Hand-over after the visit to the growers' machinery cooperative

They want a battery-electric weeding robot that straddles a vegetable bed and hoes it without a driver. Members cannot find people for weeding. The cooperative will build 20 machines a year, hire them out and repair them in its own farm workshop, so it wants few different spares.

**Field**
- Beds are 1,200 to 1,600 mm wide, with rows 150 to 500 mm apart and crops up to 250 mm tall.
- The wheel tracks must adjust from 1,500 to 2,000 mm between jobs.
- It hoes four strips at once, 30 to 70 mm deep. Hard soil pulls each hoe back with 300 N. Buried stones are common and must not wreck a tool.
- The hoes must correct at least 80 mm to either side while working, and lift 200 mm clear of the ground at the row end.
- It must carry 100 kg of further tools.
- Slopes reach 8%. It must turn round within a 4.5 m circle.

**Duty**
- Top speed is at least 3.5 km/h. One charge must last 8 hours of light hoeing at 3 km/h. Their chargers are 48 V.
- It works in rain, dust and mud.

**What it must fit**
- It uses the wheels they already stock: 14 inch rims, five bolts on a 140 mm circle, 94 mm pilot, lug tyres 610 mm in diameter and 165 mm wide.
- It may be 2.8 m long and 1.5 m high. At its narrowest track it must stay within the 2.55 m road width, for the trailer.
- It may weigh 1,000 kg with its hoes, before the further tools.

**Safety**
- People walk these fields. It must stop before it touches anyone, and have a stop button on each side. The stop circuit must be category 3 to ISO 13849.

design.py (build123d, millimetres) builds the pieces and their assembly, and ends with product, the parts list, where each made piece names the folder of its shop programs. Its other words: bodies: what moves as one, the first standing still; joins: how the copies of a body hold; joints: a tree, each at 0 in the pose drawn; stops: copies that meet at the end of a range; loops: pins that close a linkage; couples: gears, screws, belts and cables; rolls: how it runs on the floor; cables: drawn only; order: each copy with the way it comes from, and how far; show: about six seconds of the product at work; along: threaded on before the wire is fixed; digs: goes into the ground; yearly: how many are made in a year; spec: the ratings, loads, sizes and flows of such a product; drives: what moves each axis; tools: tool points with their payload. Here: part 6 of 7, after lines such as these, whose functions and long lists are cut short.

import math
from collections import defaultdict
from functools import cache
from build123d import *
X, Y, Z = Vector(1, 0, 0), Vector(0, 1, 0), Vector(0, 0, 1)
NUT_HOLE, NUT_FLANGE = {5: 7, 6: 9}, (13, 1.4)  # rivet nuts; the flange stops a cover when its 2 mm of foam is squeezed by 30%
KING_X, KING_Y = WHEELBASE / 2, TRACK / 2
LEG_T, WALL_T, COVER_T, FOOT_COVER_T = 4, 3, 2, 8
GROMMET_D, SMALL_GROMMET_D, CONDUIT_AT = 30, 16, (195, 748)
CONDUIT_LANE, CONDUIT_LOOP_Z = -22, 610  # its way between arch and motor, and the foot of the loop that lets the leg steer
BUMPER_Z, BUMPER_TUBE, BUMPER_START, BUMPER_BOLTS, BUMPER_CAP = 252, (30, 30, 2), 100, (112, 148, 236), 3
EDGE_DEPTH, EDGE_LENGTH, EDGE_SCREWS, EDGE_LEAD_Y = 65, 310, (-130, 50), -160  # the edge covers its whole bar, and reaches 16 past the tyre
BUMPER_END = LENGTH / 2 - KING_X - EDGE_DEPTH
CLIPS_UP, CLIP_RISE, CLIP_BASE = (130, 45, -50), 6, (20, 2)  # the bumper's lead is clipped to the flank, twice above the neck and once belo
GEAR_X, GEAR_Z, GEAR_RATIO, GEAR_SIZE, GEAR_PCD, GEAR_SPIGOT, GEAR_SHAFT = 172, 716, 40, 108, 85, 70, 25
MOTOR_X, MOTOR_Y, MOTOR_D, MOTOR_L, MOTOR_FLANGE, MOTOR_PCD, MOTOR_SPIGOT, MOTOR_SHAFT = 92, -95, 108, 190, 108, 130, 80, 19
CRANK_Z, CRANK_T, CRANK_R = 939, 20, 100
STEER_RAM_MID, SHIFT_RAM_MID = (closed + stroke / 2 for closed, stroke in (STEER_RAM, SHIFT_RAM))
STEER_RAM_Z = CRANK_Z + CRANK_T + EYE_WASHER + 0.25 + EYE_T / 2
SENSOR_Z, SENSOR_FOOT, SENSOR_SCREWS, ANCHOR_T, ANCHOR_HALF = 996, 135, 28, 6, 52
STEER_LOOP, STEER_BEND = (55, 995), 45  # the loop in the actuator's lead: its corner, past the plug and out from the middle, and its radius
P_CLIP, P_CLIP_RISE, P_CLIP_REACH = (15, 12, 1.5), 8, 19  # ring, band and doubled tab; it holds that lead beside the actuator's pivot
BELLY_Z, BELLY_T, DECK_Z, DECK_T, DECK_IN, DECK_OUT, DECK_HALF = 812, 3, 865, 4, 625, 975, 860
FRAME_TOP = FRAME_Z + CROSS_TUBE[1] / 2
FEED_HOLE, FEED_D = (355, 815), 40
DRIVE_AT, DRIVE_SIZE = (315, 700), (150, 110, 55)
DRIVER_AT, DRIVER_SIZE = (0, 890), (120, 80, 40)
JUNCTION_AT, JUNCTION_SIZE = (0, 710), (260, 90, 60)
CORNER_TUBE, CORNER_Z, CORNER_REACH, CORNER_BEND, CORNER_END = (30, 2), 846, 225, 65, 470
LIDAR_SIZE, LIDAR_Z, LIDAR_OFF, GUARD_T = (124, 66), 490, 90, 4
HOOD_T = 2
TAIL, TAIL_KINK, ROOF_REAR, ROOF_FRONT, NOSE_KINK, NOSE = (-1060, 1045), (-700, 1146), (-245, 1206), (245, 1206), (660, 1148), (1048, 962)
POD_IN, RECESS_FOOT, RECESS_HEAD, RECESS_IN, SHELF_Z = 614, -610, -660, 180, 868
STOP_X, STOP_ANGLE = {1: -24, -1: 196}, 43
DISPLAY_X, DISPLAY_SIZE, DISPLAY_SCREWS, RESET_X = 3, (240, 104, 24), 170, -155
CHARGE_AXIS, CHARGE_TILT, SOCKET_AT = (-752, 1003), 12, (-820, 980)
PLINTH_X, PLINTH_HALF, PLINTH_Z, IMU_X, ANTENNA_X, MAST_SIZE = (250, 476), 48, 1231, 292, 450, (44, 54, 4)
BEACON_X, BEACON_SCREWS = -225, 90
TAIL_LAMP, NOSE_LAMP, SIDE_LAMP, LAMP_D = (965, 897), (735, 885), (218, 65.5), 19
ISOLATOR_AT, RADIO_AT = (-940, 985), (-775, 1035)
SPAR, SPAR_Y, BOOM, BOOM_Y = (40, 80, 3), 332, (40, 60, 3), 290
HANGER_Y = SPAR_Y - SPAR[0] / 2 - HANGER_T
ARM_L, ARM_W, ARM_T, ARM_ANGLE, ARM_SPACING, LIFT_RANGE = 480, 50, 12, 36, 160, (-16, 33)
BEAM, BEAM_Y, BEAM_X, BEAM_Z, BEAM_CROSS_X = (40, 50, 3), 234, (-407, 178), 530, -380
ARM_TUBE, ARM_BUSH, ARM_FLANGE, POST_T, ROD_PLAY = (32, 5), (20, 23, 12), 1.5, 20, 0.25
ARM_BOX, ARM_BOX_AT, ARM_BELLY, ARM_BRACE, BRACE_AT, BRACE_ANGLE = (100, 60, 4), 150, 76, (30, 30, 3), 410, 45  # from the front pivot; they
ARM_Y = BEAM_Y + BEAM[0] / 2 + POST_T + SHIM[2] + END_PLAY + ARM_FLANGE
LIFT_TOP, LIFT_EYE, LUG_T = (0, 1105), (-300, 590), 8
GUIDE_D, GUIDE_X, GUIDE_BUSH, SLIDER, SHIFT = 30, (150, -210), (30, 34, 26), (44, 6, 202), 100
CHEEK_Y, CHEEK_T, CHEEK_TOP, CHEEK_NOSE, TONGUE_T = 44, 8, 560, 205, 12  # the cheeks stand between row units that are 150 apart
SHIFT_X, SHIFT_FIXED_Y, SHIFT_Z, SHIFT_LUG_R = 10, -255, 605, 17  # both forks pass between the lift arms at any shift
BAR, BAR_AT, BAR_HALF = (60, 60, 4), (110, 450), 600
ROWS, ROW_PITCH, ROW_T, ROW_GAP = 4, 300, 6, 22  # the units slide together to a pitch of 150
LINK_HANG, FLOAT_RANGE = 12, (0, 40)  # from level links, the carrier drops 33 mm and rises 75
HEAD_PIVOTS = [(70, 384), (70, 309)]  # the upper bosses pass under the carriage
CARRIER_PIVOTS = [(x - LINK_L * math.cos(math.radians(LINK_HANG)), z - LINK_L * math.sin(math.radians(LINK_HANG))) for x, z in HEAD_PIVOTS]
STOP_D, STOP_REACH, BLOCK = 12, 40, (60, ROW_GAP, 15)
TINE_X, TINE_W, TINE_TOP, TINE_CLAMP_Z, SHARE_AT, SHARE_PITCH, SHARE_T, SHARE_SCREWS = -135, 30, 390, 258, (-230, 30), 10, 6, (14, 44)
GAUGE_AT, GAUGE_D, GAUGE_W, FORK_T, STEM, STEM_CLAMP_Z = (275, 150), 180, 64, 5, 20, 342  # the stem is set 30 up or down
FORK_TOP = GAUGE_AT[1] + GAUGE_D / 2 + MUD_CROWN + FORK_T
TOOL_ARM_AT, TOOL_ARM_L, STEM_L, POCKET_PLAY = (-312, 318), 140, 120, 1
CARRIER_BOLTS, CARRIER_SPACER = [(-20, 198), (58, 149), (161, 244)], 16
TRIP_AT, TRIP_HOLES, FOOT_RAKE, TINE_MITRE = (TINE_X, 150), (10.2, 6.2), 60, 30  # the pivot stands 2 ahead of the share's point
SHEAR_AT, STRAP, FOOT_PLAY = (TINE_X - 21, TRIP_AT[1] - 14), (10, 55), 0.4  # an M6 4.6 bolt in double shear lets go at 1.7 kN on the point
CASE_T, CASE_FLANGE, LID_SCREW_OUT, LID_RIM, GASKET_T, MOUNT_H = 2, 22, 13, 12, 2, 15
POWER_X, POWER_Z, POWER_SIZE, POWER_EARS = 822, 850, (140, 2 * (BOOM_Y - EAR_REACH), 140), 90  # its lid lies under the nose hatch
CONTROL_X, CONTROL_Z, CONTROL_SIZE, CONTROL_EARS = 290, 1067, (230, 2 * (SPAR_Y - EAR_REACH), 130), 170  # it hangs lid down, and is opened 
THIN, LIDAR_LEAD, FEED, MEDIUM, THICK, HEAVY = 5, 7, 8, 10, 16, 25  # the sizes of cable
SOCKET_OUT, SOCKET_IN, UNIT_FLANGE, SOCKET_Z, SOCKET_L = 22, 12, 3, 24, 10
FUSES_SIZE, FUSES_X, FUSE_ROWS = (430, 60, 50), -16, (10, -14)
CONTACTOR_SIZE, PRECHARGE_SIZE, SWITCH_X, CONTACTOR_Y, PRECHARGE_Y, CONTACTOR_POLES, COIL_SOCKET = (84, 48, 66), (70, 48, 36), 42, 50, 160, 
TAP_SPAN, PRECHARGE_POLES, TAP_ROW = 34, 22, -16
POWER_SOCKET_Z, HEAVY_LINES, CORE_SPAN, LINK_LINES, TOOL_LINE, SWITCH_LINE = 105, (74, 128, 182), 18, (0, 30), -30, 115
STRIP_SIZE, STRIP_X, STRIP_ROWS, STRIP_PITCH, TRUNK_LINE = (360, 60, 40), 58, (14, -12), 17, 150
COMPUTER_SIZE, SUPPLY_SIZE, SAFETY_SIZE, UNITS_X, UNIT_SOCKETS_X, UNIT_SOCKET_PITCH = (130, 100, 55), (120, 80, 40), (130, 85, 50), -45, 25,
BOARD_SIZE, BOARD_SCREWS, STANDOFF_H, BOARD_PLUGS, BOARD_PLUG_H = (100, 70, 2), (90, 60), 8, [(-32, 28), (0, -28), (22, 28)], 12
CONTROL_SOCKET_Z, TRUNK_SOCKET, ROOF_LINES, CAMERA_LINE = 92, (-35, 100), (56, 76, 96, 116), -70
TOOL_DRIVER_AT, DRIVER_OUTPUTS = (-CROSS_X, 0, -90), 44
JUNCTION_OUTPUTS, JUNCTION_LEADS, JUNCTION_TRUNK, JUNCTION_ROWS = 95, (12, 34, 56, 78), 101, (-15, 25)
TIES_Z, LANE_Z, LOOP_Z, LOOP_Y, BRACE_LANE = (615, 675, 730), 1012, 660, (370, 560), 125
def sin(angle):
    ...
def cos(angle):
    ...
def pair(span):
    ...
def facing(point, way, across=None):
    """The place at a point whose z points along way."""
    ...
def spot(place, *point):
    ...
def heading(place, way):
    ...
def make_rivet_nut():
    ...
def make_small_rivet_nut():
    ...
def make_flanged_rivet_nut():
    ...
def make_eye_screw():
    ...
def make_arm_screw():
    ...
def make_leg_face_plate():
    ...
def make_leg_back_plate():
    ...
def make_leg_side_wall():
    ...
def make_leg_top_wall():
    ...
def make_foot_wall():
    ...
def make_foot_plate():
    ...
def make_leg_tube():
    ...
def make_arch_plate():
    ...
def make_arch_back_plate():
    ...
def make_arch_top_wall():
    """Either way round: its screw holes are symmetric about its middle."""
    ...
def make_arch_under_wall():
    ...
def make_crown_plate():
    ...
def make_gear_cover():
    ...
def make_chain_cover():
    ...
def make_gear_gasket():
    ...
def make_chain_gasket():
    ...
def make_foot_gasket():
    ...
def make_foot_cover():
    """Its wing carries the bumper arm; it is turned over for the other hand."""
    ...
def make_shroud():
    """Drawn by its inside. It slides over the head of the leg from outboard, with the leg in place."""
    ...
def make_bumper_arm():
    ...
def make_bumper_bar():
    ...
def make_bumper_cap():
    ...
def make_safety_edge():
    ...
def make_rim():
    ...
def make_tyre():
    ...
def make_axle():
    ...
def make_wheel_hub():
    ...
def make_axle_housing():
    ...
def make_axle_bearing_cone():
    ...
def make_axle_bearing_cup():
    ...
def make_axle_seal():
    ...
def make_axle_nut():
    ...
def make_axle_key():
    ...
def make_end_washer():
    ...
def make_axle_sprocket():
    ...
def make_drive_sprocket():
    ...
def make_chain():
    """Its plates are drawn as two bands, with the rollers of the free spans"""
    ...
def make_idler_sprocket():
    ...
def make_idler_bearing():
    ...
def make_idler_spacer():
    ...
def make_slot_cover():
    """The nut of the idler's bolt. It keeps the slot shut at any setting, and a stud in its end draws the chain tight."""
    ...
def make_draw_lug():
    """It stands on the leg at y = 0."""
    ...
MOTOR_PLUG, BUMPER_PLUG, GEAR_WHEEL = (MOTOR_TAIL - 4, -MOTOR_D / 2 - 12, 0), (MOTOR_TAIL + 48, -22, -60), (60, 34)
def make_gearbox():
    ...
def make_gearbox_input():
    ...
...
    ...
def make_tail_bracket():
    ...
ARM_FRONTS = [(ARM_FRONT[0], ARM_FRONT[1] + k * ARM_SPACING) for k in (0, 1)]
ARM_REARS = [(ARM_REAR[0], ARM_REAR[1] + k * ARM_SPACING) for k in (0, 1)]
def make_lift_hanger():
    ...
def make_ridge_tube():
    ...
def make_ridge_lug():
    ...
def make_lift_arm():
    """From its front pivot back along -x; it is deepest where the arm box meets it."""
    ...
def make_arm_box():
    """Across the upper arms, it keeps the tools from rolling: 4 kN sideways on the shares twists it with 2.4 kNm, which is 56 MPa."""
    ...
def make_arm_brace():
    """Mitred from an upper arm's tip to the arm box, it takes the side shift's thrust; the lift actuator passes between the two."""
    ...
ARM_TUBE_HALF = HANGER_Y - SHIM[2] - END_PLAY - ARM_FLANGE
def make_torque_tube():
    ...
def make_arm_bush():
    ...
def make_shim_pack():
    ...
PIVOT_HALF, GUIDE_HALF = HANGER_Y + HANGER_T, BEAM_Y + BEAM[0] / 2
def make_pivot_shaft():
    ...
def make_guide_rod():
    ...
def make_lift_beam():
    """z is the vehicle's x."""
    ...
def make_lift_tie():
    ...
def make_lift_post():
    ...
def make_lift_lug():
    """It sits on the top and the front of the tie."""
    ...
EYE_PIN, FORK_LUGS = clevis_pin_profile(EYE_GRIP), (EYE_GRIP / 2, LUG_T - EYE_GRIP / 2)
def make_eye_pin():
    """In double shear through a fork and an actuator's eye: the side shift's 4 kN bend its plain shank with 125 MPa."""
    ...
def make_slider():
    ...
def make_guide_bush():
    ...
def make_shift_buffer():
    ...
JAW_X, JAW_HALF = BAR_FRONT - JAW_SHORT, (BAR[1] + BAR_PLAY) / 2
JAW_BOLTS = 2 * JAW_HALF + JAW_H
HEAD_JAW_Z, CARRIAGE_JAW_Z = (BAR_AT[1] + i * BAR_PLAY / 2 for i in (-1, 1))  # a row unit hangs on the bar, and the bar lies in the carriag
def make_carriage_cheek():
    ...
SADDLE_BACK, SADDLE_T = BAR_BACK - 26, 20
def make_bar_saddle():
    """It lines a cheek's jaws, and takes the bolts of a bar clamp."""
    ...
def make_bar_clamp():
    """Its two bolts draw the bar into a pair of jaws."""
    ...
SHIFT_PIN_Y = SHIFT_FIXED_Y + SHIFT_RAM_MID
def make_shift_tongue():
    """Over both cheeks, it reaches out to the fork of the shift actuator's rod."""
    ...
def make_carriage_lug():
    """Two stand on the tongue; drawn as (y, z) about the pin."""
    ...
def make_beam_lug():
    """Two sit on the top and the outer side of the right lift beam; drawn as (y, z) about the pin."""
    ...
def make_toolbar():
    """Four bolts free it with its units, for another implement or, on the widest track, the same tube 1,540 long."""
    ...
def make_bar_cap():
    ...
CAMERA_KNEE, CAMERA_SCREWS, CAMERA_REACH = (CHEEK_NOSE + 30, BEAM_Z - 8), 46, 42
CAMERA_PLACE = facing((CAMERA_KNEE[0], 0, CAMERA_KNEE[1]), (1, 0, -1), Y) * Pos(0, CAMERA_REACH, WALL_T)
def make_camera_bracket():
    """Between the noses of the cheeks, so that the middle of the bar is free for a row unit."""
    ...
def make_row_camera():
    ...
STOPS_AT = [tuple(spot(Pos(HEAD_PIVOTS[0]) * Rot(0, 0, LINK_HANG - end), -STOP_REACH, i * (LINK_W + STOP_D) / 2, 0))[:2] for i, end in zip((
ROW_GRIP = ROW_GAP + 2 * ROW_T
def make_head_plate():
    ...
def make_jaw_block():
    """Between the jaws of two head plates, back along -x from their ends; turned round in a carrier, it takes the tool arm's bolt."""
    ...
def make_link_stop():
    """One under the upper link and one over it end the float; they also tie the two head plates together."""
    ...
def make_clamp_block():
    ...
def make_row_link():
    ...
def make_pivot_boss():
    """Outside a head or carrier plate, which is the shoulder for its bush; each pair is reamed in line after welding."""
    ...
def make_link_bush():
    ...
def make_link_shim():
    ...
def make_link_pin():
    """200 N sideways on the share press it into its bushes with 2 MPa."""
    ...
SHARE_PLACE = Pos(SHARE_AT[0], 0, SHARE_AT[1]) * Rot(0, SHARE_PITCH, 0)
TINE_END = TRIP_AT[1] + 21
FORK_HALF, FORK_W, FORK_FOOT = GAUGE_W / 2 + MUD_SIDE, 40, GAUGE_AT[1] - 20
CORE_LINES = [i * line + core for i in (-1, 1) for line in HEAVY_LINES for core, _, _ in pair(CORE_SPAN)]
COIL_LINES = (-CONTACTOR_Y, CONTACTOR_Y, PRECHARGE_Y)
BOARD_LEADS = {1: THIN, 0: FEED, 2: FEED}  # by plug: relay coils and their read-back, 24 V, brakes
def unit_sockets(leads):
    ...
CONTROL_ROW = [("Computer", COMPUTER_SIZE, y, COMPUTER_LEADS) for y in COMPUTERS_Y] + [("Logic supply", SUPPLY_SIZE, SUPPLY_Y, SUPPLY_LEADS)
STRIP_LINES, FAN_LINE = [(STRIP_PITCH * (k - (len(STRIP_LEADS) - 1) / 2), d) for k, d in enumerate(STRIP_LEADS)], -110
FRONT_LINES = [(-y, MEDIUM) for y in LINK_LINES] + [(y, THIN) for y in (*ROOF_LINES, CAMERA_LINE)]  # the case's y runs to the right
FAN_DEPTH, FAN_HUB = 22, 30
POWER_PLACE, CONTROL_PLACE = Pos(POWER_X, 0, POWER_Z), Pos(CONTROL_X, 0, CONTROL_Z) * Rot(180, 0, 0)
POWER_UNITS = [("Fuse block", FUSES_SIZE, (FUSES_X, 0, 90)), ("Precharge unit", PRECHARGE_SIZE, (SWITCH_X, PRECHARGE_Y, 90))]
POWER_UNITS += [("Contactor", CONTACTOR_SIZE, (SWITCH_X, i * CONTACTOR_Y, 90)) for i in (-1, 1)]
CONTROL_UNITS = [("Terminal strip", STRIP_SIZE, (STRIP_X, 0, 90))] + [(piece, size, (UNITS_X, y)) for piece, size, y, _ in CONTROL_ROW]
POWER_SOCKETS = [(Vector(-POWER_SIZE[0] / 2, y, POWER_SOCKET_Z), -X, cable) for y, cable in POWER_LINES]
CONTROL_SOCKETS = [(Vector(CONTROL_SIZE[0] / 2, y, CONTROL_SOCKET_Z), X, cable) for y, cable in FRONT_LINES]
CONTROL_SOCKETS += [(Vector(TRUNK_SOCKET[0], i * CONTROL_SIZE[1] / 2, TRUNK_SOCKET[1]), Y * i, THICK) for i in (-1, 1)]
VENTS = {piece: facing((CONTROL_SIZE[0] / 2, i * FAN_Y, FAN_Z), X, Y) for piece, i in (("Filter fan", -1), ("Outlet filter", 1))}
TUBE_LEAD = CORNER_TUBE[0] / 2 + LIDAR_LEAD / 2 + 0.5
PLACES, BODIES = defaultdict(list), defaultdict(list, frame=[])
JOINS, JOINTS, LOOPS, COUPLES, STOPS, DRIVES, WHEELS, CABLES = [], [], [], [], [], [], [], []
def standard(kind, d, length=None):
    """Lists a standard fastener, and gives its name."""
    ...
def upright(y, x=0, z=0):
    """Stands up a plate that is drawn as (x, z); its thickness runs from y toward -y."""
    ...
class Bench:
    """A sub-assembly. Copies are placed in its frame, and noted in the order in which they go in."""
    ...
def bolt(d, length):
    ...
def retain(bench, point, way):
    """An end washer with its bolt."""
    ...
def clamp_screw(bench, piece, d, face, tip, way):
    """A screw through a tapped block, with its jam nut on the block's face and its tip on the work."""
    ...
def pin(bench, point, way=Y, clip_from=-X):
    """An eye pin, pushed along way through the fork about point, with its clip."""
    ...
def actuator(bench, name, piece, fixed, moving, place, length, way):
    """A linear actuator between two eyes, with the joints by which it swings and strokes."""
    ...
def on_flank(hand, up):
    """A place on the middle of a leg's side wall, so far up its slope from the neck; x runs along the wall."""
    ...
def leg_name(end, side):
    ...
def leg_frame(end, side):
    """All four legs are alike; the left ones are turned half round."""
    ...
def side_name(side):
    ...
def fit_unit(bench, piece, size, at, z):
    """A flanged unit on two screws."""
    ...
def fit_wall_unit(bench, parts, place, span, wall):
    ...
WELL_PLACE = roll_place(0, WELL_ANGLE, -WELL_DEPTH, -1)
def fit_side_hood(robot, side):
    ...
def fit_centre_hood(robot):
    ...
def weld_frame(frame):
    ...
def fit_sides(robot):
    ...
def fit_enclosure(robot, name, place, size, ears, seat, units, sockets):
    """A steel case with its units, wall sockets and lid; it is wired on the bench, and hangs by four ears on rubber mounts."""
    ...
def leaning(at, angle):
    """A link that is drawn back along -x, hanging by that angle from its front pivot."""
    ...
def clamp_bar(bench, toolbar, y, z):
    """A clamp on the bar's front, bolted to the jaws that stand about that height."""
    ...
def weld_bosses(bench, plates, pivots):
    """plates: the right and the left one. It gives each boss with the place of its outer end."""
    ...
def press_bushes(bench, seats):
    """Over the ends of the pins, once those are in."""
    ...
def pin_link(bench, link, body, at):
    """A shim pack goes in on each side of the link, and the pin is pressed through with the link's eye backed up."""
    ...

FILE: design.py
def fit_row_unit(bar, toolbar, number):
    """It hangs on its stop until the soil lifts its depth wheel."""
    name = f"row {number}"
    unit = Bench(name, "carriage", Pos(0, ROW_PITCH * (number - (ROWS + 1) / 2), 0))
    near, far, carrier = upright(-ROW_GAP / 2), upright(ROW_GAP / 2 + ROW_T), f"{name} carrier"
    plate = unit.put("Head plate", far)
    blocks = [unit.put("Jaw block", Pos(JAW_X, 0, HEAD_JAW_Z + up), -Y, 60, weld=[plate]) for up, _, _ in pair(JAW_BOLTS)]
    other = unit.put("Head plate", near, -Y, 60, weld=blocks)
    stops = [unit.put("Link stop", upright(0, *at), -Y, 60, weld=[plate, other]) for at in STOPS_AT]
    seats = weld_bosses(unit, (other, plate), HEAD_PIVOTS)
    links, bodies = [], [f"{name} upper link", f"{name} lower link"]
    for body, front in zip(bodies, HEAD_PIVOTS):
        links.append(unit.put("Row link", leaning(front, LINK_HANG), Vector(-cos(LINK_HANG), 0, -sin(LINK_HANG)), 150, body))
        pin_link(unit, links[-1], body, front)
    press_bushes(unit, seats)

    frame = unit.aside("carrier", carrier)
    plate = frame.put("Carrier plate", far)
    tine_seat, stem_seat = TINE_X - TINE_W / 2 - POCKET_PLAY, GAUGE_AT[0] + STEM / 2 + POCKET_PLAY  # the blocks that hold the clamp screws stand off
    faces = [(tine_seat, TINE_CLAMP_Z, -1), (TINE_X + TINE_W / 2, TINE_CLAMP_Z, 1), (GAUGE_AT[0] - STEM / 2, STEM_CLAMP_Z, -1), (stem_seat, STEM_CLAMP_Z, 1)]
    blocks = [frame.put("Clamp block", facing((x, 0, z), X * i, Z), -Y, 60, weld=[plate]) for x, z, i in faces]
    blocks.append(frame.put("Jaw block", Pos(TOOL_ARM_AT[0] + STEM / 2, 0, TOOL_ARM_AT[1]) * Rot(0, 0, 180), -Y, 60, weld=[plate]))
    other = frame.put("Carrier plate", near, -Y, 60, weld=blocks)
    seats = weld_bosses(frame, (other, plate), CARRIER_PIVOTS)
    frame.put("Tool arm", upright(0, *TOOL_ARM_AT), -X, 100)
    frame.screws(bolt(10, 40), [(TOOL_ARM_AT[0] - STEM / 2, 0, TOOL_ARM_AT[1])], -X)
    for at in CARRIER_BOLTS:
        frame.put("Carrier spacer", upright(0, *at), -Z, 80)
    frame.screws(bolt(8, 45), [(x, -ROW_GRIP / 2, z) for x, z in CARRIER_BOLTS], -Y)
    frame.screws(standard("Lock nut", 8), [(x, ROW_GRIP / 2, z) for x, z in CARRIER_BOLTS], Y, 30)
    tine, gauge = frame.aside("tine"), frame.aside("gauge", place=Pos(GAUGE_AT[0], 0, 0))
    shank = tine.put("Tine", Pos(TINE_X, 0, TINE_END))
    cheek = STEM / 2 + STRAP[0]
    digging = [tine.put("Tine strap", upright(y), Y * i, 40, weld=[shank]) for i, y in ((-1, STRAP[0] - cheek), (1, cheek))]
    digging.append(tine.put("Tine foot", way=-Z, travel=80))
    for screw, d, (x, z) in ((bolt(10, 55), 10, TRIP_AT), ("Shear bolt", 6, SHEAR_AT)):
        digging += tine.screws(screw, [(x, -cheek, z)], -Y) + tine.screws(standard("Lock nut", d), [(x, cheek, z)], Y, 30)
    digging += [shank, tine.put("Share", SHARE_PLACE * Pos(0, 0, -SHARE_T), -Z, 40)]
    digging += tine.screws(standard("Sunk screw", 6, 16), [spot(SHARE_PLACE, x, 0, -SHARE_T) for x in SHARE_SCREWS], heading(SHARE_PLACE, -Z))
    frame.mount(tine, -Z, 350)
    clamp_screw(frame, bolt(12, 30), 12, [(tine_seat - BLOCK[2], 0, TINE_CLAMP_Z)], 30 - BLOCK[2] - POCKET_PLAY, -X)
    gauge.put("Wheel stem", Pos(0, 0, FORK_TOP), weld=[gauge.put("Wheel fork", Plane.YZ.location)])
    gauge.unit({"Depth wheel": f"{name} depth wheel", "Depth wheel sleeve": None}, upright(0, 0, GAUGE_AT[1]), -Z, 150)
    gauge.screws(bolt(12, 120), [(0, -FORK_HALF - FORK_T, GAUGE_AT[1])], -Y, 140)
    gauge.screws(standard("Lock nut", 12), [(0, FORK_HALF + FORK_T, GAUGE_AT[1])], Y, 30)
    frame.mount(gauge, -Z, 250)
    clamp_screw(frame, bolt(12, 30), 12, [(stem_seat + BLOCK[2], 0, STEM_CLAMP_Z)], 30 - BLOCK[2] - POCKET_PLAY, X)
    unit.mount(frame, -Z, 350)
    for link, body, rear in zip(links, bodies, CARRIER_PIVOTS):
        pin_link(unit.view(body=carrier), link, body, rear)
    press_bushes(unit.view(body=carrier), seats)

    bar.mount(unit, [X * -70, Z * -400])
    clamp_bar(bar.view(unit.frame), toolbar, 0, HEAD_JAW_Z)
    (upper, lower), (upper_rear, lower_rear) = ([(x, 0, z) for x, z in pivots] for pivots in (HEAD_PIVOTS, CARRIER_PIVOTS))
    unit.joint(f"{name} float", "hinge", "carriage", f"{name} upper link", upper, Y, range=list(FLOAT_RANGE), holds_by="load")
    unit.joint(carrier, "hinge", f"{name} upper link", carrier, upper_rear, Y)
    unit.joint(f"{name} lower link", "hinge", "carriage", f"{name} lower link", lower, Y)
    unit.loop([f"{name} lower link", carrier], lower_rear, Y)
    unit.joint(f"{name} depth wheel", "hinge", carrier, f"{name} depth wheel", (GAUGE_AT[0], 0, GAUGE_AT[1]), Y)
    STOPS.extend({"joint": f"{name} float", "at": at, "between": [links[0], stop]} for at, stop in zip(FLOAT_RANGE, stops))
    return digging


def fit_carriage(lift):
    carriage = lift.aside("carriage", "carriage")
    cheeks = [carriage.put("Carriage cheek", upright(CHEEK_Y + CHEEK_T))]
    carriage.put("Bar saddle", upright(CHEEK_Y), -Y, 60, weld=cheeks)
    sliders = [carriage.put("Slider", upright(0, x, BEAM_Z), -Y, weld=cheeks) for x in GUIDE_X]
    cheeks.append(carriage.put("Carriage cheek", upright(-CHEEK_Y), -Y, weld=sliders))
    carriage.put("Bar saddle", upright(SADDLE_T - CHEEK_Y), -Z, 120, weld=cheeks[1:])
    carriage.put("Camera bracket", way=X, travel=80, weld=cheeks)
    tongue = carriage.put("Shift tongue", Pos(SHIFT_X, 0, CHEEK_TOP), weld=cheeks)
    for x in FORK_LUGS:
        carriage.put("Carriage lug", facing((SHIFT_X - x, SHIFT_PIN_Y, SHIFT_Z), X, Y), weld=[tongue])
    bushes = {(x, i): carriage.put("Guide bush", facing((x, i * SLIDER[2] / 2, BEAM_Z), Y * i), Y * i, 50, press=[slider]) for x, slider in zip(GUIDE_X, sliders) for i in (-1, 1)}
    fit_wall_unit(carriage, ["Row camera"], CAMERA_PLACE, CAMERA_SCREWS, WALL_T)
    lift.mount(carriage, [Z * 120, X * 300])
    buffers = {i: lift.put("Shift buffer", facing((GUIDE_X[0], i * (BEAM_Y - BEAM[0] / 2), BEAM_Z), Y * -i), X, 80) for i in (-1, 1)}
    for x, gripping in zip(GUIDE_X, (buffers.values(), [])):
        lift.put("Guide rod", upright(0, x, BEAM_Z), -Y, 600, press=gripping)
        for i in (-1, 1):
            retain(lift, (x, i * GUIDE_HALF, BEAM_Z), Y * i)
    lift.joint("side shift", "slide", lift.body, "carriage", (GUIDE_X[0], 0, BEAM_Z), Y, range=[-SHIFT, SHIFT])
    STOPS.extend({"joint": "side shift", "at": i * SHIFT, "between": [bushes[GUIDE_X[0], i], buffers[i]]} for i in (-1, 1))
    ram = actuator(lift, "shift", "Shift actuator", lift.body, "carriage", facing((SHIFT_X, SHIFT_FIXED_Y, SHIFT_Z), X, Y), SHIFT_RAM_MID, Z)
    # Full draught and payload put 4.6 kN on the bushes, which is 1.4 kN of friction in dust
    DRIVES.append({"joint": "side shift", "by": ram, "rated": 4000, "peak": 4000, "speed": 50, "brake": True})
    bar = lift.view(body="carriage")
    for bench, y in ((lift, SHIFT_FIXED_Y), (bar, SHIFT_PIN_Y)):
        pin(bench, (SHIFT_X, y, SHIFT_Z), -X, Z)

    toolbar = bar.put("Toolbar", upright(0, *BAR_AT), X, 300)
    for i in (-1, 1):
        bar.put("Bar cap", facing((BAR_AT[0], i * BAR_HALF, BAR_AT[1]), Y * i, X), Y * i, 40, press=[toolbar])
        clamp_bar(bar, toolbar, i * (CHEEK_Y - SADDLE_T / 2), CARRIAGE_JAW_Z)
    return [copy for number in range(1, ROWS + 1) for copy in fit_row_unit(bar, toolbar, number)]

def brace_arms(arms, plates):
    """In the frame of an arm, whose z points to the right."""
    box = arms.put("Arm box", Pos(-ARM_BOX_AT, 0, 0), Y, 100, weld=plates.values())
    for i, plate in plates.items():
        along, across = Vector(cos(BRACE_ANGLE), 0, i * sin(BRACE_ANGLE)), Vector(sin(BRACE_ANGLE), 0, -i * cos(BRACE_ANGLE))
        arms.put("Arm brace", facing((-BRACE_AT, 0, -i * ARM_Y), along, across), Y, 100, weld=[plate, box])


def fit_lift(robot):
    for name, front, rear in zip(("lower arms", "upper arms"), ARM_FRONTS, ARM_REARS):
        arms = robot.aside(name, name)
        tube = arms.put("Torque tube", upright(0, *front))
        plates = {i: arms.put("Lift arm", Pos(0, i * (ARM_Y + ARM_T / 2), 0) * leaning(front, ARM_ANGLE), Y * i, 60, weld=[tube]) for i in (-1, 1)}
        if name == "upper arms":
            brace_arms(arms.view(leaning(front, ARM_ANGLE)), plates)
        for i in (-1, 1):
            arms.put("Arm bush", facing((front[0], i * ARM_TUBE_HALF, front[1]), Y * i), Y * i, 40, press=[tube])
            arms.put("Arm bush", facing((rear[0], i * ARM_Y, rear[1]), Y * -i), Y * -i, 40, press=[plates[i]])
        robot.mount(arms, -Z if name == "lower arms" else X + Z * 0.73, 600)
        for i in (-1, 1):
            robot.put("Shim pack", facing((front[0], i * HANGER_Y, front[1]), Y * -i), X, 80)
        robot.put("Pivot shaft", upright(0, *front), -Y, 700)
        for i in (-1, 1):
            retain(robot, (front[0], i * PIVOT_HALF, front[1]), Y * i)

    lift = robot.aside("lift frame", "lift frame")
    tie = lift.put("Lift tie", upright(0, BEAM_CROSS_X, BEAM_Z))
    beams = [lift.put("Lift beam", facing((0, i * BEAM_Y, BEAM_Z), X, Y), Y * i, 60, weld=[tie]) for i in (-1, 1)]
    for i, y, beam in zip((-1, 1), (-GUIDE_HALF, GUIDE_HALF + POST_T), beams):
        lift.put("Lift post", upright(y), Y * i, 60, weld=[beam])
    for y in FORK_LUGS:
        lift.put("Lift lug", upright(y), X + Z, 100, weld=[tie])
    for x in FORK_LUGS:
        lift.put("Beam lug", facing((SHIFT_X - x, SHIFT_FIXED_Y, SHIFT_Z), X, Y), Z - Y, 100, weld=beams[:1])
    (front, upper), (rear, upper_rear) = ([(x, 0, z) for x, z in pivots] for pivots in (ARM_FRONTS, ARM_REARS))
    robot.joint("tool lift", "hinge", "frame", "lower arms", front, Y, range=list(LIFT_RANGE))
    robot.joint("lift frame", "hinge", "lower arms", "lift frame", rear, Y)
    robot.joint("upper arms", "hinge", "frame", "upper arms", upper, Y)
    robot.loop(["upper arms", "lift frame"], upper_rear, Y)
    digging = fit_carriage(lift)
    robot.mount(lift, -Z, 500)
    for i in (-1, 1):
        posts, seats = robot.view(body="lift frame"), [(x, i * (GUIDE_HALF + POST_T), z) for x, z in ARM_REARS]
        for seat in seats:
            posts.put("Shim pack", facing(seat, Y * i), -X, 80)
        posts.screws("Arm screw", seats, Y * i)
    top, eye = (Vector(x, 0, z) for x, z in (LIFT_TOP, LIFT_EYE))
    ram = actuator(robot, "lift", "Lift actuator", "frame", "lift frame", facing(top, -Y, eye - top), (eye - top).length, [Vector(-100, 0, 40), Z * 800])
    pin(robot, top)
    pin(robot.view(body="lift frame"), eye)
    # 6.8 kN on a lever of 158 mm or more: 350 mm of lift in 9 seconds
    DRIVES.append({"joint": "tool lift", "by": ram, "rated": 1070, "peak": 1400, "speed": 5, "brake": True})
    return digging


ROBOT = Bench("robot", "frame")
weld_frame(ROBOT)
DIGGING = fit_lift(ROBOT)
fit_enclosure(ROBOT, "Control", CONTROL_PLACE, CONTROL_SIZE, CONTROL_EARS, FRAME_TOP, CONTROL_UNITS, CONTROL_SOCKETS)
fit_enclosure(ROBOT, "Power", POWER_PLACE, POWER_SIZE, POWER_EARS, BOOM_TOP, POWER_UNITS, POWER_SOCKETS)
fit_unit(ROBOT, "Actuator driver", DRIVER_SIZE, TOOL_DRIVER_AT, FRAME_TOP)
fit_sides(ROBOT)
fit_centre_hood(ROBOT)
for hood_side in (-1, 1):
    fit_side_hood(ROBOT, hood_side)


def cable(d, *route, bend=20):
    """A cable along corners, which are rounded to 3.5 diameters, or to bend if that is more; a name says which body carries the corners after it."""
    corners = []
    for item in route:
        if isinstance(item, str):
            body = item
        else:
            corners.append((body, Vector(item)))
    runs = [b - a for (_, a), (_, b) in zip(corners, corners[1:])]
    turns = [0, *[math.tan(math.radians(a.get_angle(b)) / 2) for a, b in zip(runs, runs[1:])], 0]
    radii = [run.length / max(a + b, 1e-6) for run, a, b in zip(runs, turns, turns[1:])]
    through = [(*corners[0], runs[0])]
    for k, (body, corner) in enumerate(corners[1:], 1):
        back = turns[k] * min(*radii[k - 1 : k + 1], max(3.5 * d, bend))
        for way, i in zip(runs[k - 1 : k + 1], (-1, 1)):
            point = corner + way.normalized() * back * i
            if (point - through[-1][1]).length > 1:
                through.append((body, point, way))
    CABLES.append({"d": d, "finish": "black rubber", "through": [[body, [round(v, 2) for v in point], [round(v, 4) for v in way.normalized()]] for body, point, way in through]})


def socket(size, at, x, way):
    """The mouth of a unit's socket on its -y or +y face."""
    return Vector(at) + Vector(x, way * (size[1] / 2 + SOCKET_L), SOCKET_Z)


def on_top(piece, size, x, y, copy=0):
    """The mouth of a socket on top of a unit."""
    return spot(PLACES[piece][copy], x, y, size[2] + SOCKET_L)


def jumper(d, a, b, up=Z, body="frame", over=0):
    """A lead that arches from one socket to another, and higher if it passes over a second; both look up."""
    top = max(a.dot(up), b.dot(up)) + 3.1 * d + over
    cable(d, body, a, *[end + up * (top - end.dot(up)) for end in (a, b)], b)


def flying_lead(d, start, end, *by):
    """From the back of a wall socket, level until it drops into a socket on top of a unit."""
    cable(d, "frame", start, *by, (end.X, end.Y, start.Z), end)


def power_wall(y, out=SOCKET_OUT):
    return spot(POWER_PLACE, -POWER_SIZE[0] / 2 - out, y, POWER_SOCKET_Z)


def control_wall(y, out=SOCKET_OUT):
    return spot(CONTROL_PLACE, CONTROL_SIZE[0] / 2 + out, y, CONTROL_SOCKET_Z)


def trunk_wall(side, out=SOCKET_OUT):
    return spot(CONTROL_PLACE, TRUNK_SOCKET[0], -side * (CONTROL_SIZE[1] / 2 + out), TRUNK_SOCKET[1])


def lead_in(place, plug, way, length):
    """A straight approach to a plug that looks along way."""
    return [spot(place, Vector(plug) + way * length), spot(place, plug)]


def wire_power_case():
    fuses = lambda x, row: on_top("Fuse block", FUSES_SIZE, x, FUSE_ROWS[row])
    pole = lambda copy, i: on_top("Contactor", CONTACTOR_SIZE, i * CONTACTOR_POLES / 2, 0, copy)
    for y in (*CORE_LINES, *LINK_LINES, TOOL_LINE):
        flying_lead(MEDIUM, power_wall(y, -SOCKET_IN), fuses(y, 0))
    for a, b in ((fuses(-SWITCH_LINE, 1), pole(0, -1)), (pole(0, 1), pole(1, -1)), (pole(1, 1), fuses(SWITCH_LINE, 1))):
        jumper(MEDIUM, a, b)
    for i, over in ((-1, FEED + 4), (1, 0)):  # the precharge lies across the second contactor, from its inlet to its outlet
        jumper(FEED, on_top("Contactor", CONTACTOR_SIZE, i * TAP_SPAN / 2, TAP_ROW, 1), on_top("Precharge unit", PRECHARGE_SIZE, -i * PRECHARGE_POLES / 2, TAP_ROW), over=over)
    coils = [on_top("Contactor", CONTACTOR_SIZE, 0, COIL_SOCKET, copy) for copy in (0, 1)] + [on_top("Precharge unit", PRECHARGE_SIZE, 0, COIL_SOCKET)]
    for y, coil in zip(COIL_LINES, coils):
        jumper(THIN, fuses(y, 1), coil)


def wire_control_case():
    terminals = lambda x, y: on_top("Terminal strip", STRIP_SIZE, x, y)
    plugs = [spot(CONTROL_PLACE, UNITS_X + x, at + y, CASE_T + size[2] + SOCKET_L) for _, size, at, leads in CONTROL_ROW for x, y, _ in unit_sockets(leads)]
    plugs += [spot(PLACES["Safety board"][0], *BOARD_PLUGS[k], BOARD_SIZE[2] + BOARD_PLUG_H) for k in BOARD_LEADS]
    for (x, d), plug in zip(STRIP_LINES, plugs):
        jumper(d, terminals(x, STRIP_ROWS[0]), plug, -Z)
    for y, d in FRONT_LINES:
        flying_lead(d, control_wall(y, -SOCKET_IN), terminals(y, STRIP_ROWS[1]))
    for side in (-1, 1):
        start = trunk_wall(side, -SOCKET_IN)
        flying_lead(THICK, start, terminals(-side * TRUNK_LINE, 0), start - Y * side * 30)
    fan, end = spot(VENTS["Filter fan"], 0, 0, -FAN_DEPTH), terminals(FAN_LINE, STRIP_ROWS[1])
    corners = [fan, fan - X * 17, (fan.X - 17, fan.Y, CONTROL_SIZE[2] - 14)]
    *corners, high = [spot(CONTROL_PLACE, corner) for corner in corners]
    cable(THIN, "frame", *corners, high, (end.X, end.Y, high.Z), end)


def wire_centre():
    """The links between the cases, the roof's units, the camera and the two tool actuators."""
    for y in LINK_LINES:
        a, b = power_wall(y), control_wall(-y)
        cable(MEDIUM, "frame", a, a - X * 50, b + X * 110, b)
    roof = [(ANTENNA_X + x, y, PLINTH_Z + MAST_SIZE[1] + z) for x, y, z in ANTENNA_PLUGS] + [(IMU_X, 0, PLINTH_Z - 14), (BEACON_X, 0, CENTRE_Z + HOOD_T - 12)]
    for k, ((x, y, z), line) in enumerate(zip(roof, ROOF_LINES)):
        end, high = control_wall(line), 1100 + 10 * k
        past_ridge = [(x, -line, high)] if x < 0 else []
        cable(THIN, "frame", (x, y, z), (x, y, high), *past_ridge, (end.X + 25, end.Y, high), end + X * 25, end)
    end, (out, plug) = control_wall(CAMERA_LINE), lead_in(CAMERA_PLACE, (0, 0, -14), -Z, 20)
    slack = [(out.X + 60, end.Y + 20, out.Z), "frame", (540, end.Y, 560), (540, end.Y, end.Z)]
    cable(THIN, "carriage", plug, out, (out.X, end.Y + 20, out.Z), *slack, end)

    start, feed, high = power_wall(TOOL_LINE), on_top("Actuator driver", DRIVER_SIZE, 0, 0), 992
    cable(MEDIUM, "frame", start, (500, start.Y, start.Z), (490, -SPAR_Y, high), (120, -SPAR_Y, high), (20, -SPAR_Y, FRAME_TOP + 6), (feed.X + 60, -SPAR_Y, FRAME_TOP + 6), (feed.X, -200, feed.Z + 32), feed + Z * 32, feed)
    driver = PLACES["Actuator driver"][0]
    left, right = (spot(driver, socket(DRIVER_SIZE, (0, 0, 0), x, 1)) for x, _, _ in pair(DRIVER_OUTPUTS))
    turn, plug = lead_in(PLACES["Lift actuator"][0], RAM_PLUG, X, 45)
    cable(MEDIUM, "frame", left, left + X * 35, (-330, BRACE_LANE, left.Z), (-250, BRACE_LANE, 850), "lift actuator", (turn.X, BRACE_LANE, turn.Z), turn, plug)
    turn, plug = lead_in(PLACES["Shift actuator"][0], RAM_PLUG, X, 35)
    hanging = [(-350, -BRACE_LANE, right.Z), "lift frame", (-330, -BRACE_LANE, plug.Z), "shift actuator", (turn.X - 130, -BRACE_LANE, plug.Z)]
    cable(MEDIUM, "frame", right, right + X * 35, *hanging, turn - X * 70, turn, plug)


def wire_leg(end, side):
    name, hand = leg_name(end, side), -end * side
    leg, beam, frame = f"{name} leg", f"{side_name(side).lower()} side", leg_frame(end, side)
    here = lambda x, y, z: Vector(end * x, side * y, z)
    on_leg = lambda *points: [spot(frame, point) for point in points]
    on_deck = lambda size, at, x, way: here(*socket(size, (*at, DECK_Z), x, way))
    low, motor, (x, z) = DECK_Z + SOCKET_Z, Vector(GEAR_X, MOTOR_Y, GEAR_Z), CONDUIT_AT
    cable(THICK, beam, on_deck(JUNCTION_SIZE, JUNCTION_AT, JUNCTION_OUTPUTS, 1), here(JUNCTION_OUTPUTS, 820, low), here(DRIVE_AT[0], 820, low), on_deck(DRIVE_SIZE, DRIVE_AT, 0, 1))

    plug, inside = motor + Vector(MOTOR_PLUG), [(x, CONDUIT_LANE, z), (-x, CONDUIT_LANE, z)] if hand < 0 else [(-x, 10, z)]
    loop = [here(DRIVE_AT[0], 585, low), here(DRIVE_AT[0], 585, CONDUIT_LOOP_Z), here(450, 625, CONDUIT_LOOP_Z)]
    cable(THICK, beam, on_deck(DRIVE_SIZE, DRIVE_AT, 0, -1), *loop, leg, *on_leg((-hand * x, 130, z), *inside, (-x, plug.Y, plug.Z), plug))

    plug = motor + Vector(BUMPER_PLUG)
    over, lead = lambda up, y=0, out=0: spot(on_flank(hand, up), 0, 0, CLIP_RISE + out) + Y * y, EDGE_LEAD_Y - NUT_FLANGE[1]
    down = [(plug.X, plug.Y, 615), over(210, 60, 8), over(185), over(2), over(-85)]
    cable(THIN, leg, *on_leg(plug, *down, (hand * 190, lead, BUMPER_Z), (hand * (BUMPER_END + 4), lead, BUMPER_Z)))

    high, y = SENSOR_Z - 10, KING_Y - 55
    cable(THIN, beam, here(*DRIVE_AT, DECK_Z + DRIVE_SIZE[2] + SOCKET_L), here(*DRIVE_AT, high), here(400, y, high), here(KING_X, y, high), here(KING_X, KING_Y - 34, high))

    plug = Vector(KING_X - STEER_RAM_MID + RAM_PLUG[0], KING_Y + CRANK_R, STEER_RAM_Z + RAM_PLUG[2])
    clip, turn = P_CLIP_AT + Y * P_CLIP_RISE, plug.X + STEER_LOOP[0]
    out = [here(DRIVER_OUTPUTS / 2, DECK_OUT, low), here(clip.X / 2, DECK_OUT, low), here(*clip - X * 70), here(*clip + X * 30)]
    loop = [here(turn, STEER_LOOP[1], low), here(turn, plug.Y, plug.Z), here(*plug)]
    cable(MEDIUM, beam, on_deck(DRIVER_SIZE, DRIVER_AT, DRIVER_OUTPUTS / 2, 1), *out, f"{name} actuator", *loop, bend=STEER_BEND)


def wire_side(side):
    beam, door = (f"{side_name(side).lower()} {part}" for part in ("side", "door"))
    here = lambda x, y, z: Vector(x, side * y, z)
    junction = lambda x, row=0: here(x, JUNCTION_AT[1] + JUNCTION_ROWS[row], DECK_Z + JUNCTION_SIZE[2] + SOCKET_L)
    battery = lambda end: here(end * FEED_HOLE[0], FEED_HOLE[1], BATTERY_Z + BATTERY_PLUG[2])
    low, (inner, outer) = DECK_Z + SOCKET_Z, LOOP_Y

    def hanging(k, x, y, top):
        """From the power case over the front cross tube, and down into a loop that takes up the track's travel."""
        start, across_x, high, down = power_wall(side * HEAVY_LINES[k]), 575 + 35 * k, 990 + 30 * k, 395 - 33 * k
        way = [here(across_x, HEAVY_LINES[k], start.Z), here(across_x, inner, high), here(down, inner, high), here(down, inner, LOOP_Z)]
        return ["frame", start, *way, beam, here(x, y, LOOP_Z), here(x, y, top)]

    cable(HEAVY, *hanging(0, 395, outer + 15, 1060), here(*FEED_HOLE, 1060), battery(1))
    (x, z), y = (ISOLATOR_AT, POD_IN - HOOD_T + POT_ENTRY) if side > 0 else (SOCKET_AT, SOCKET_Y + POT_ENTRY)
    cable(HEAVY, *hanging(1, 265, outer, 1030), here(-400, outer, 1030), here(-600, y, z), here(x + 10, y, z))
    cable(HEAVY, *hanging(2, 225, outer, low), here(0, outer, low), here(*socket(JUNCTION_SIZE, (*JUNCTION_AT, DECK_Z), 0, -1)))
    start, end = trunk_wall(side), junction(JUNCTION_TRUNK)
    cable(THICK, "frame", start, here(start.X, 400, start.Z), here(start.X, 400, 770), beam, here(end.X, 520, 770), here(end.X, 520, end.Z + 50), end + Z * 50, end)
    jumper(MEDIUM, junction(0, 1), here(*DRIVER_AT, DECK_Z + DRIVER_SIZE[2] + SOCKET_L), body=beam)

    def lane(end, k, reach):
        """A thin lead from the top of the junction box, along the beam."""
        start, y = junction(end * JUNCTION_LEADS[k]), 786 - 12 * k
        return [beam, start, (start.X, start.Y, LANE_Z), here(start.X, y, LANE_Z), here(end * reach, y, LANE_Z)]

    def to_door(x, target):
        """It crosses the door's hinge along its line."""
        start, near = junction(x), roll_place(x + math.copysign(70, x), DOOR_AXIS_ANGLE + 8, -28, side).position
        return [beam, start, (x, start.Y, 1060), here(x, DOOR_AXIS.Y - 30, 1170), door, near, *target]

    lamp = lambda place: lead_in(place, LAMP_PLUG, -Z, 40)
    cable(THIN, *lane(1, 3, 820), *lamp(facing(here(NOSE[0] + HOOD_T, *NOSE_LAMP), X)))
    cable(THIN, *lane(1, 1 if side > 0 else 2, 860), *lamp(drawn_in(side) * roll_place(*SIDE_LAMP, side=side)))
    cable(THIN, *lane(-1, 2, 900), *lamp(facing(here(TAIL[0] - HOOD_T, *TAIL_LAMP), -X)))
    cable(THIN, *lane(-1, 1, 270), here(-FEED_HOLE[0], FEED_HOLE[1], LANE_Z), battery(-1))
    cable(THIN, *to_door(-side * JUNCTION_LEADS[side < 0], lead_in(roll_place(STOP_X[side], STOP_ANGLE, side=side), STOP_PLUG, -Z, 25)))

    foot, reach, top = corner_foot(side, side), CORNER_REACH + TUBE_LEAD, CORNER_Z + TUBE_LEAD
    plug = Vector(CORNER_REACH + LIDAR_OFF, 0, LIDAR_Z) + Vector(LIDAR_PLUG)
    down = [(-45, 0, top + 41), (-5, 0, top + 17), (112, 0, top), (reach - 48, 0, top), (reach, 0, top - 48), (reach, 0, TIES_Z[0] - 30), (plug.X, plug.Y - 35, TIES_Z[0] - 50), plug - Y * 35, plug]
    cable(LIDAR_LEAD, *lane(side, 2 if side > 0 else 3, 880), *[spot(foot, point) for point in down])

    if side > 0:
        radio = here(RADIO_AT[0], POD_IN - HOOD_T + 14, RADIO_AT[1])
        cable(THIN, *lane(-1, 3, 640), radio + Y * 70, radio)
    else:
        cable(THIN, *to_door(JUNCTION_LEADS[0], lead_in(WELL_PLACE * Pos(-DISPLAY_X, 0, 0), (0, 0, -14), -Z, 25)))
        cable(THIN, *to_door(-JUNCTION_LEADS[0], lead_in(WELL_PLACE * Pos(-RESET_X, 0, 0), STOP_PLUG, -Z, 25)))


wire_power_case()
wire_control_case()
wire_centre()
for wired_side in (-1, 1):
    wire_side(wired_side)
    for wired_end in (-1, 1):
        wire_leg(wired_end, wired_side)


if __name__ == "__main__":
    assembly = Compound(children=[
        *[at * make_rivet_nut() for at in PLACES["Rivet nut"]],  # Rivet nut
        *[at * make_small_rivet_nut() for at in PLACES["Small rivet nut"]],  # Small rivet nut
        *[at * make_flanged_rivet_nut() for at in PLACES["Flanged rivet nut"]],  # Flanged rivet nut
        *[at * make_eye_screw() for at in PLACES["Eye screw"]],  # Eye screw
        *[at * make_arm_screw() for at in PLACES["Arm screw"]],  # Arm screw
        *[at * make_leg_face_plate() for at in PLACES["Leg face plate"]],  # Leg face plate
        *[at * make_leg_back_plate() for at in PLACES["Leg back plate"]],  # Leg back plate
        *[at * make_leg_side_wall() for at in PLACES["Leg side wall"]],  # Leg side wall
        *[at * make_leg_top_wall() for at in PLACES["Leg top wall"]],  # Leg top wall
        *[at * make_foot_wall() for at in PLACES["Foot wall"]],  # Foot wall
        *[at * make_foot_plate() for at in PLACES["Foot plate"]],  # Foot plate
        *[at * make_leg_tube() for at in PLACES["Leg tube"]],  # Leg tube
        *[at * make_arch_plate() for at in PLACES["Arch plate"]],  # Arch plate
        *[at * make_arch_back_plate() for at in PLACES["Arch back plate"]],  # Arch back plate
        *[at * make_arch_top_wall() for at in PLACES["Arch top wall"]],  # Arch top wall
        *[at * make_arch_under_wall() for at in PLACES["Arch under wall"]],  # Arch under wall
        *[at * make_crown_plate() for at in PLACES["Crown plate"]],  # Crown plate
        *[at * make_gear_cover() for at in PLACES["Gear cover"]],  # Gear cover
        *[at * make_chain_cover() for at in PLACES["Chain cover"]],  # Chain cover
        *[at * make_gear_gasket() for at in PLACES["Gear gasket"]],  # Gear gasket
        *[at * make_chain_gasket() for at in PLACES["Chain gasket"]],  # Chain gasket
        *[at * make_foot_gasket() for at in PLACES["Foot gasket"]],  # Foot gasket
        *[at * make_foot_cover() for at in PLACES["Foot cover"]],  # Foot cover
        *[at * make_shroud() for at in PLACES["Shroud"]],  # Shroud
        *[at * make_bumper_arm() for at in PLACES["Bumper arm"]],  # Bumper arm
        *[at * make_bumper_bar() for at in PLACES["Bumper bar"]],  # Bumper bar
        *[at * make_bumper_cap() for at in PLACES["Bumper cap"]],  # Bumper cap
        *[at * make_safety_edge() for at in PLACES["Safety edge"]],  # Safety edge
        *[at * make_rim() for at in PLACES["Rim"]],  # Rim
        *[at * make_tyre() for at in PLACES["Tyre"]],  # Tyre
        *[at * make_axle() for at in PLACES["Axle"]],  # Axle
        *[at * make_wheel_hub() for at in PLACES["Wheel hub"]],  # Wheel hub
        *[at * make_axle_housing() for at in PLACES["Axle housing"]],  # Axle housing
        *[at * make_axle_bearing_cone() for at in PLACES["Axle bearing cone"]],  # Axle bearing cone
        *[at * make_axle_bearing_cup() for at in PLACES["Axle bearing cup"]],  # Axle bearing cup
        *[at * make_axle_seal() for at in PLACES["Axle seal"]],  # Axle seal
        *[at * make_axle_nut() for at in PLACES["Axle nut"]],  # Axle nut
        *[at * make_axle_key() for at in PLACES["Axle key"]],  # Axle key
        *[at * make_end_washer() for at in PLACES["End washer"]],  # End washer
        *[at * make_axle_sprocket() for at in PLACES["Axle sprocket"]],  # Axle sprocket
        *[at * make_drive_sprocket() for at in PLACES["Drive sprocket"]],  # Drive sprocket
        *[at * make_chain() for at in PLACES["Chain"]],  # Chain
        *[at * make_idler_sprocket() for at in PLACES["Idler sprocket"]],  # Idler sprocket
        *[at * make_idler_bearing() for at in PLACES["Idler bearing"]],  # Idler bearing
        *[at * make_idler_spacer() for at in PLACES["Idler spacer"]],  # Idler spacer
        *[at * make_slot_cover() for at in PLACES["Slot cover"]],  # Slot cover
        *[at * make_draw_lug() for at in PLACES["Draw lug"]],  # Draw lug
        *[at * make_gearbox() for at in PLACES["Gearbox"]],  # Gearbox
        *[at * make_gearbox_input() for at in PLACES["Gearbox input"]],  # Gearbox input
        *[at * make_gearbox_output() for at in PLACES["Gearbox output"]],  # Gearbox output
        *[at * make_motor_stator() for at in PLACES["Motor stator"]],  # Motor stator
        *[at * make_motor_rotor() for at in PLACES["Motor rotor"]],  # Motor rotor
        *[at * make_motor_brake() for at in PLACES["Motor brake"]],  # Motor brake
        *[at * make_motor_encoder() for at in PLACES["Motor encoder"]],  # Motor encoder
        *[at * make_kingpin() for at in PLACES["Kingpin"]],  # Kingpin
        *[at * make_kingpin_housing() for at in PLACES["Kingpin housing"]],  # Kingpin housing
        *[at * make_kingpin_bearing_cone() for at in PLACES["Kingpin bearing cone"]],  # Kingpin bearing cone
        *[at * make_kingpin_bearing_cup() for at in PLACES["Kingpin bearing cup"]],  # Kingpin bearing cup
        *[at * make_kingpin_seal() for at in PLACES["Kingpin seal"]],  # Kingpin seal
        *[at * make_kingpin_nut() for at in PLACES["Kingpin nut"]],  # Kingpin nut
        *[at * make_kingpin_shield() for at in PLACES["Kingpin shield"]],  # Kingpin shield
        *[at * make_steering_crank() for at in PLACES["Steering crank"]],  # Steering crank
        *[at * make_magnet_screw() for at in PLACES["Magnet screw"]],  # Magnet screw
        *[at * make_angle_sensor() for at in PLACES["Angle sensor"]],  # Angle sensor
        *[at * make_sensor_bracket() for at in PLACES["Sensor bracket"]],  # Sensor bracket
        *[at * make_steering_actuator() for at in PLACES["Steering actuator"]],  # Steering actuator
        *[at * make_steering_actuator_rod() for at in PLACES["Steering actuator rod"]],  # Steering actuator rod
        *[at * make_shift_actuator() for at in PLACES["Shift actuator"]],  # Shift actuator
        *[at * make_shift_actuator_rod() for at in PLACES["Shift actuator rod"]],  # Shift actuator rod

        *[at * make_lift_actuator() for at in PLACES["Lift actuator"]],  # Lift actuator
        *[at * make_lift_actuator_rod() for at in PLACES["Lift actuator rod"]],  # Lift actuator rod
        *[at * make_actuator_anchor() for at in PLACES["Actuator anchor"]],  # Actuator anchor
        *[at * make_anchor_boss() for at in PLACES["Anchor boss"]],  # Anchor boss
        *[at * make_left_pod_top() for at in PLACES["Left pod top"]],  # Left pod top
        *[at * make_right_pod_top() for at in PLACES["Right pod top"]],  # Right pod top
        *[at * make_left_pod_flank() for at in PLACES["Left pod flank"]],  # Left pod flank
        *[at * make_right_pod_flank() for at in PLACES["Right pod flank"]],  # Right pod flank
        *[at * make_recess_wall() for at in PLACES["Recess wall"]],  # Recess wall
        *[at * make_recess_gusset() for at in PLACES["Recess gusset"]],  # Recess gusset
        *[at * make_left_nose_corner() for at in PLACES["Left nose corner"]],  # Left nose corner
        *[at * make_right_nose_corner() for at in PLACES["Right nose corner"]],  # Right nose corner
        *[at * make_left_nose_flank() for at in PLACES["Left nose flank"]],  # Left nose flank
        *[at * make_right_nose_flank() for at in PLACES["Right nose flank"]],  # Right nose flank
        *[at * make_left_roof_wing() for at in PLACES["Left roof wing"]],  # Left roof wing
        *[at * make_right_roof_wing() for at in PLACES["Right roof wing"]],  # Right roof wing
        *[at * make_hood_rib() for at in PLACES["Hood rib"]],  # Hood rib
        *[at * make_left_door() for at in PLACES["Left door"]],  # Left door
        *[at * make_right_door() for at in PLACES["Right door"]],  # Right door
        *[at * make_display_hatch() for at in PLACES["Display hatch"]],  # Display hatch
        *[at * make_display_well() for at in PLACES["Display well"]],  # Display well
        *[at * make_nose_panel() for at in PLACES["Nose panel"]],  # Nose panel
        *[at * make_tail_panel() for at in PLACES["Tail panel"]],  # Tail panel
        *[at * make_nose_hatch() for at in PLACES["Nose hatch"]],  # Nose hatch
        *[at * make_charge_hatch() for at in PLACES["Charge hatch"]],  # Charge hatch
        *[at * make_antenna_plinth() for at in PLACES["Antenna plinth"]],  # Antenna plinth
        *[at * make_antenna_mast() for at in PLACES["Antenna mast"]],  # Antenna mast
        *[at * make_hinge_base() for at in PLACES["Hinge base"]],  # Hinge base
        *[at * make_hinge_leaf() for at in PLACES["Hinge leaf"]],  # Hinge leaf
        *[at * make_latch_bush() for at in PLACES["Latch bush"]],  # Latch bush
        *[at * make_latch_handle() for at in PLACES["Latch handle"]],  # Latch handle
        *[at * make_latch_cam() for at in PLACES["Latch cam"]],  # Latch cam
        *[at * make_latch_nut() for at in PLACES["Latch nut"]],  # Latch nut
        *[at * make_button_nut() for at in PLACES["Button nut"]],  # Button nut
        *[at * make_latch_keeper() for at in PLACES["Latch keeper"]],  # Latch keeper
        *[at * make_door_handle() for at in PLACES["Door handle"]],  # Door handle
        *[at * make_door_trim() for at in PLACES["Door trim"]],  # Door trim
        *[at * make_roof_trim() for at in PLACES["Roof trim"]],  # Roof trim
        *[at * make_slope_trim() for at in PLACES["Slope trim"]],  # Slope trim
        *[at * make_door_strut() for at in PLACES["Door strut"]],  # Door strut
        *[at * make_door_strut_rod() for at in PLACES["Door strut rod"]],  # Door strut rod
        *[at * make_strut_screw() for at in PLACES["Strut screw"]],  # Strut screw
        *[at * make_door_lug() for at in PLACES["Door lug"]],  # Door lug
        *[at * make_stop_button() for at in PLACES["Stop button"]],  # Stop button
        *[at * make_reset_key() for at in PLACES["Reset key"]],  # Reset key
        *[at * make_marker_lamp() for at in PLACES["Marker lamp"]],  # Marker lamp
        *[at * make_display() for at in PLACES["Display"]],  # Display
        *[at * make_display_glass() for at in PLACES["Display glass"]],  # Display glass
        *[at * make_remote_control() for at in PLACES["Remote control"]],  # Remote control
        *[at * make_remote_button() for at in PLACES["Remote button"]],  # Remote button
        *[at * make_beacon_base() for at in PLACES["Beacon base"]],  # Beacon base
        *[at * make_beacon_lens() for at in PLACES["Beacon lens"]],  # Beacon lens
        *[at * make_antenna_dish() for at in PLACES["Antenna dish"]],  # Antenna dish
        *[at * make_antenna_dome() for at in PLACES["Antenna dome"]],  # Antenna dome
        *[at * make_antenna_bolt() for at in PLACES["Antenna bolt"]],  # Antenna bolt
        *[at * make_inertial_unit() for at in PLACES["Inertial unit"]],  # Inertial unit
        *[at * make_radio_receiver() for at in PLACES["Radio receiver"]],  # Radio receiver
        *[at * make_isolator() for at in PLACES["Isolator"]],  # Isolator
        *[at * make_isolator_knob() for at in PLACES["Isolator knob"]],  # Isolator knob
        *[at * make_charge_socket() for at in PLACES["Charge socket"]],  # Charge socket
        *[at * make_socket_bracket() for at in PLACES["Socket bracket"]],  # Socket bracket
        *[at * make_deck() for at in PLACES["Deck"]],  # Deck
        *[at * make_bulkhead() for at in PLACES["Bulkhead"]],  # Bulkhead
        *[at * make_kingpin_sleeve() for at in PLACES["Kingpin sleeve"]],  # Kingpin sleeve
        *[at * make_kingpin_plate() for at in PLACES["Kingpin plate"]],  # Kingpin plate
        *[at * make_weld_nut() for at in PLACES["Weld nut"]],  # Weld nut
        *[at * make_left_belly_plate() for at in PLACES["Left belly plate"]],  # Left belly plate
        *[at * make_right_belly_plate() for at in PLACES["Right belly plate"]],  # Right belly plate
        *[at * make_track_stub() for at in PLACES["Track stub"]],  # Track stub
        *[at * make_battery_tray() for at in PLACES["Battery tray"]],  # Battery tray
        *[at * make_side_box() for at in PLACES["Side box"]],  # Side box
        *[at * make_box_bracket() for at in PLACES["Box bracket"]],  # Box bracket
        *[at * make_battery() for at in PLACES["Battery"]],  # Battery
        *[at * make_battery_runner() for at in PLACES["Battery runner"]],  # Battery runner
        *[at * make_corner_foot() for at in PLACES["Corner foot"]],  # Corner foot
        *[at * make_corner_tube() for at in PLACES["Corner tube"]],  # Corner tube
        *[at * make_tube_cap() for at in PLACES["Tube cap"]],  # Tube cap
        *[at * make_corner_sleeve() for at in PLACES["Corner sleeve"]],  # Corner sleeve
        *[at * make_lidar_roof() for at in PLACES["Lidar roof"]],  # Lidar roof
        *[at * make_lidar_guard() for at in PLACES["Lidar guard"]],  # Lidar guard
        *[at * make_lidar() for at in PLACES["Lidar"]],  # Lidar
        *[at * make_lidar_window() for at in PLACES["Lidar window"]],  # Lidar window
        *[at * make_cross_tube() for at in PLACES["Cross tube"]],  # Cross tube
        *[at * make_clamp_frame() for at in PLACES["Clamp frame"]],  # Clamp frame
        *[at * make_pressure_plate() for at in PLACES["Pressure plate"]],  # Pressure plate
        *[at * make_clamp_pad() for at in PLACES["Clamp pad"]],  # Clamp pad
        *[at * make_lashing_eye() for at in PLACES["Lashing eye"]],  # Lashing eye
        *[at * make_track_bearing() for at in PLACES["Track bearing"]],  # Track bearing
        *[at * make_track_nut() for at in PLACES["Track nut"]],  # Track nut
        *[at * make_track_screw() for at in PLACES["Track screw"]],  # Track screw
        *[at * make_track_post() for at in PLACES["Track post"]],  # Track post
        *[at * make_spar() for at in PLACES["Spar"]],  # Spar
        *[at * make_nose_boom() for at in PLACES["Nose boom"]],  # Nose boom
        *[at * make_boom_plate() for at in PLACES["Boom plate"]],  # Boom plate
        *[at * make_tail_bracket() for at in PLACES["Tail bracket"]],  # Tail bracket
        *[at * make_lift_hanger() for at in PLACES["Lift hanger"]],  # Lift hanger
        *[at * make_ridge_tube() for at in PLACES["Ridge tube"]],  # Ridge tube
        *[at * make_ridge_lug() for at in PLACES["Ridge lug"]],  # Ridge lug
        *[at * make_lift_arm() for at in PLACES["Lift arm"]],  # Lift arm
        *[at * make_arm_box() for at in PLACES["Arm box"]],  # Arm box
        *[at * make_arm_brace() for at in PLACES["Arm brace"]],  # Arm brace
        *[at * make_torque_tube() for at in PLACES["Torque tube"]],  # Torque tube
        *[at * make_arm_bush() for at in PLACES["Arm bush"]],  # Arm bush
        *[at * make_shim_pack() for at in PLACES["Shim pack"]],  # Shim pack
        *[at * make_pivot_shaft() for at in PLACES["Pivot shaft"]],  # Pivot shaft
        *[at * make_guide_rod() for at in PLACES["Guide rod"]],  # Guide rod
        *[at * make_lift_beam() for at in PLACES["Lift beam"]],  # Lift beam
        *[at * make_lift_tie() for at in PLACES["Lift tie"]],  # Lift tie
        *[at * make_lift_post() for at in PLACES["Lift post"]],  # Lift post
        *[at * make_lift_lug() for at in PLACES["Lift lug"]],  # Lift lug
        *[at * make_eye_pin() for at in PLACES["Eye pin"]],  # Eye pin
        *[at * make_slider() for at in PLACES["Slider"]],  # Slider
        *[at * make_guide_bush() for at in PLACES["Guide bush"]],  # Guide bush
        *[at * make_shift_buffer() for at in PLACES["Shift buffer"]],  # Shift buffer
        *[at * make_carriage_cheek() for at in PLACES["Carriage cheek"]],  # Carriage cheek
        *[at * make_bar_saddle() for at in PLACES["Bar saddle"]],  # Bar saddle
        *[at * make_bar_clamp() for at in PLACES["Bar clamp"]],  # Bar clamp
        *[at * make_shift_tongue() for at in PLACES["Shift tongue"]],  # Shift tongue
        *[at * make_carriage_lug() for at in PLACES["Carriage lug"]],  # Carriage lug
        *[at * make_beam_lug() for at in PLACES["Beam lug"]],  # Beam lug
        *[at * make_toolbar() for at in PLACES["Toolbar"]],  # Toolbar
        *[at * make_bar_cap() for at in PLACES["Bar cap"]],  # Bar cap
        *[at * make_camera_bracket() for at in PLACES["Camera bracket"]],  # Camera bracket
        *[at * make_row_camera() for at in PLACES["Row camera"]],  # Row camera
        *[at * make_head_plate() for at in PLACES["Head plate"]],  # Head plate
        *[at * make_jaw_block() for at in PLACES["Jaw block"]],  # Jaw block
        *[at * make_link_stop() for at in PLACES["Link stop"]],  # Link stop
        *[at * make_clamp_block() for at in PLACES["Clamp block"]],  # Clamp block
        *[at * make_row_link() for at in PLACES["Row link"]],  # Row link
        *[at * make_pivot_boss() for at in PLACES["Pivot boss"]],  # Pivot boss
        *[at * make_link_bush() for at in PLACES["Link bush"]],  # Link bush
        *[at * make_link_shim() for at in PLACES["Link shim"]],  # Link shim
        *[at * make_link_pin() for at in PLACES["Link pin"]],  # Link pin
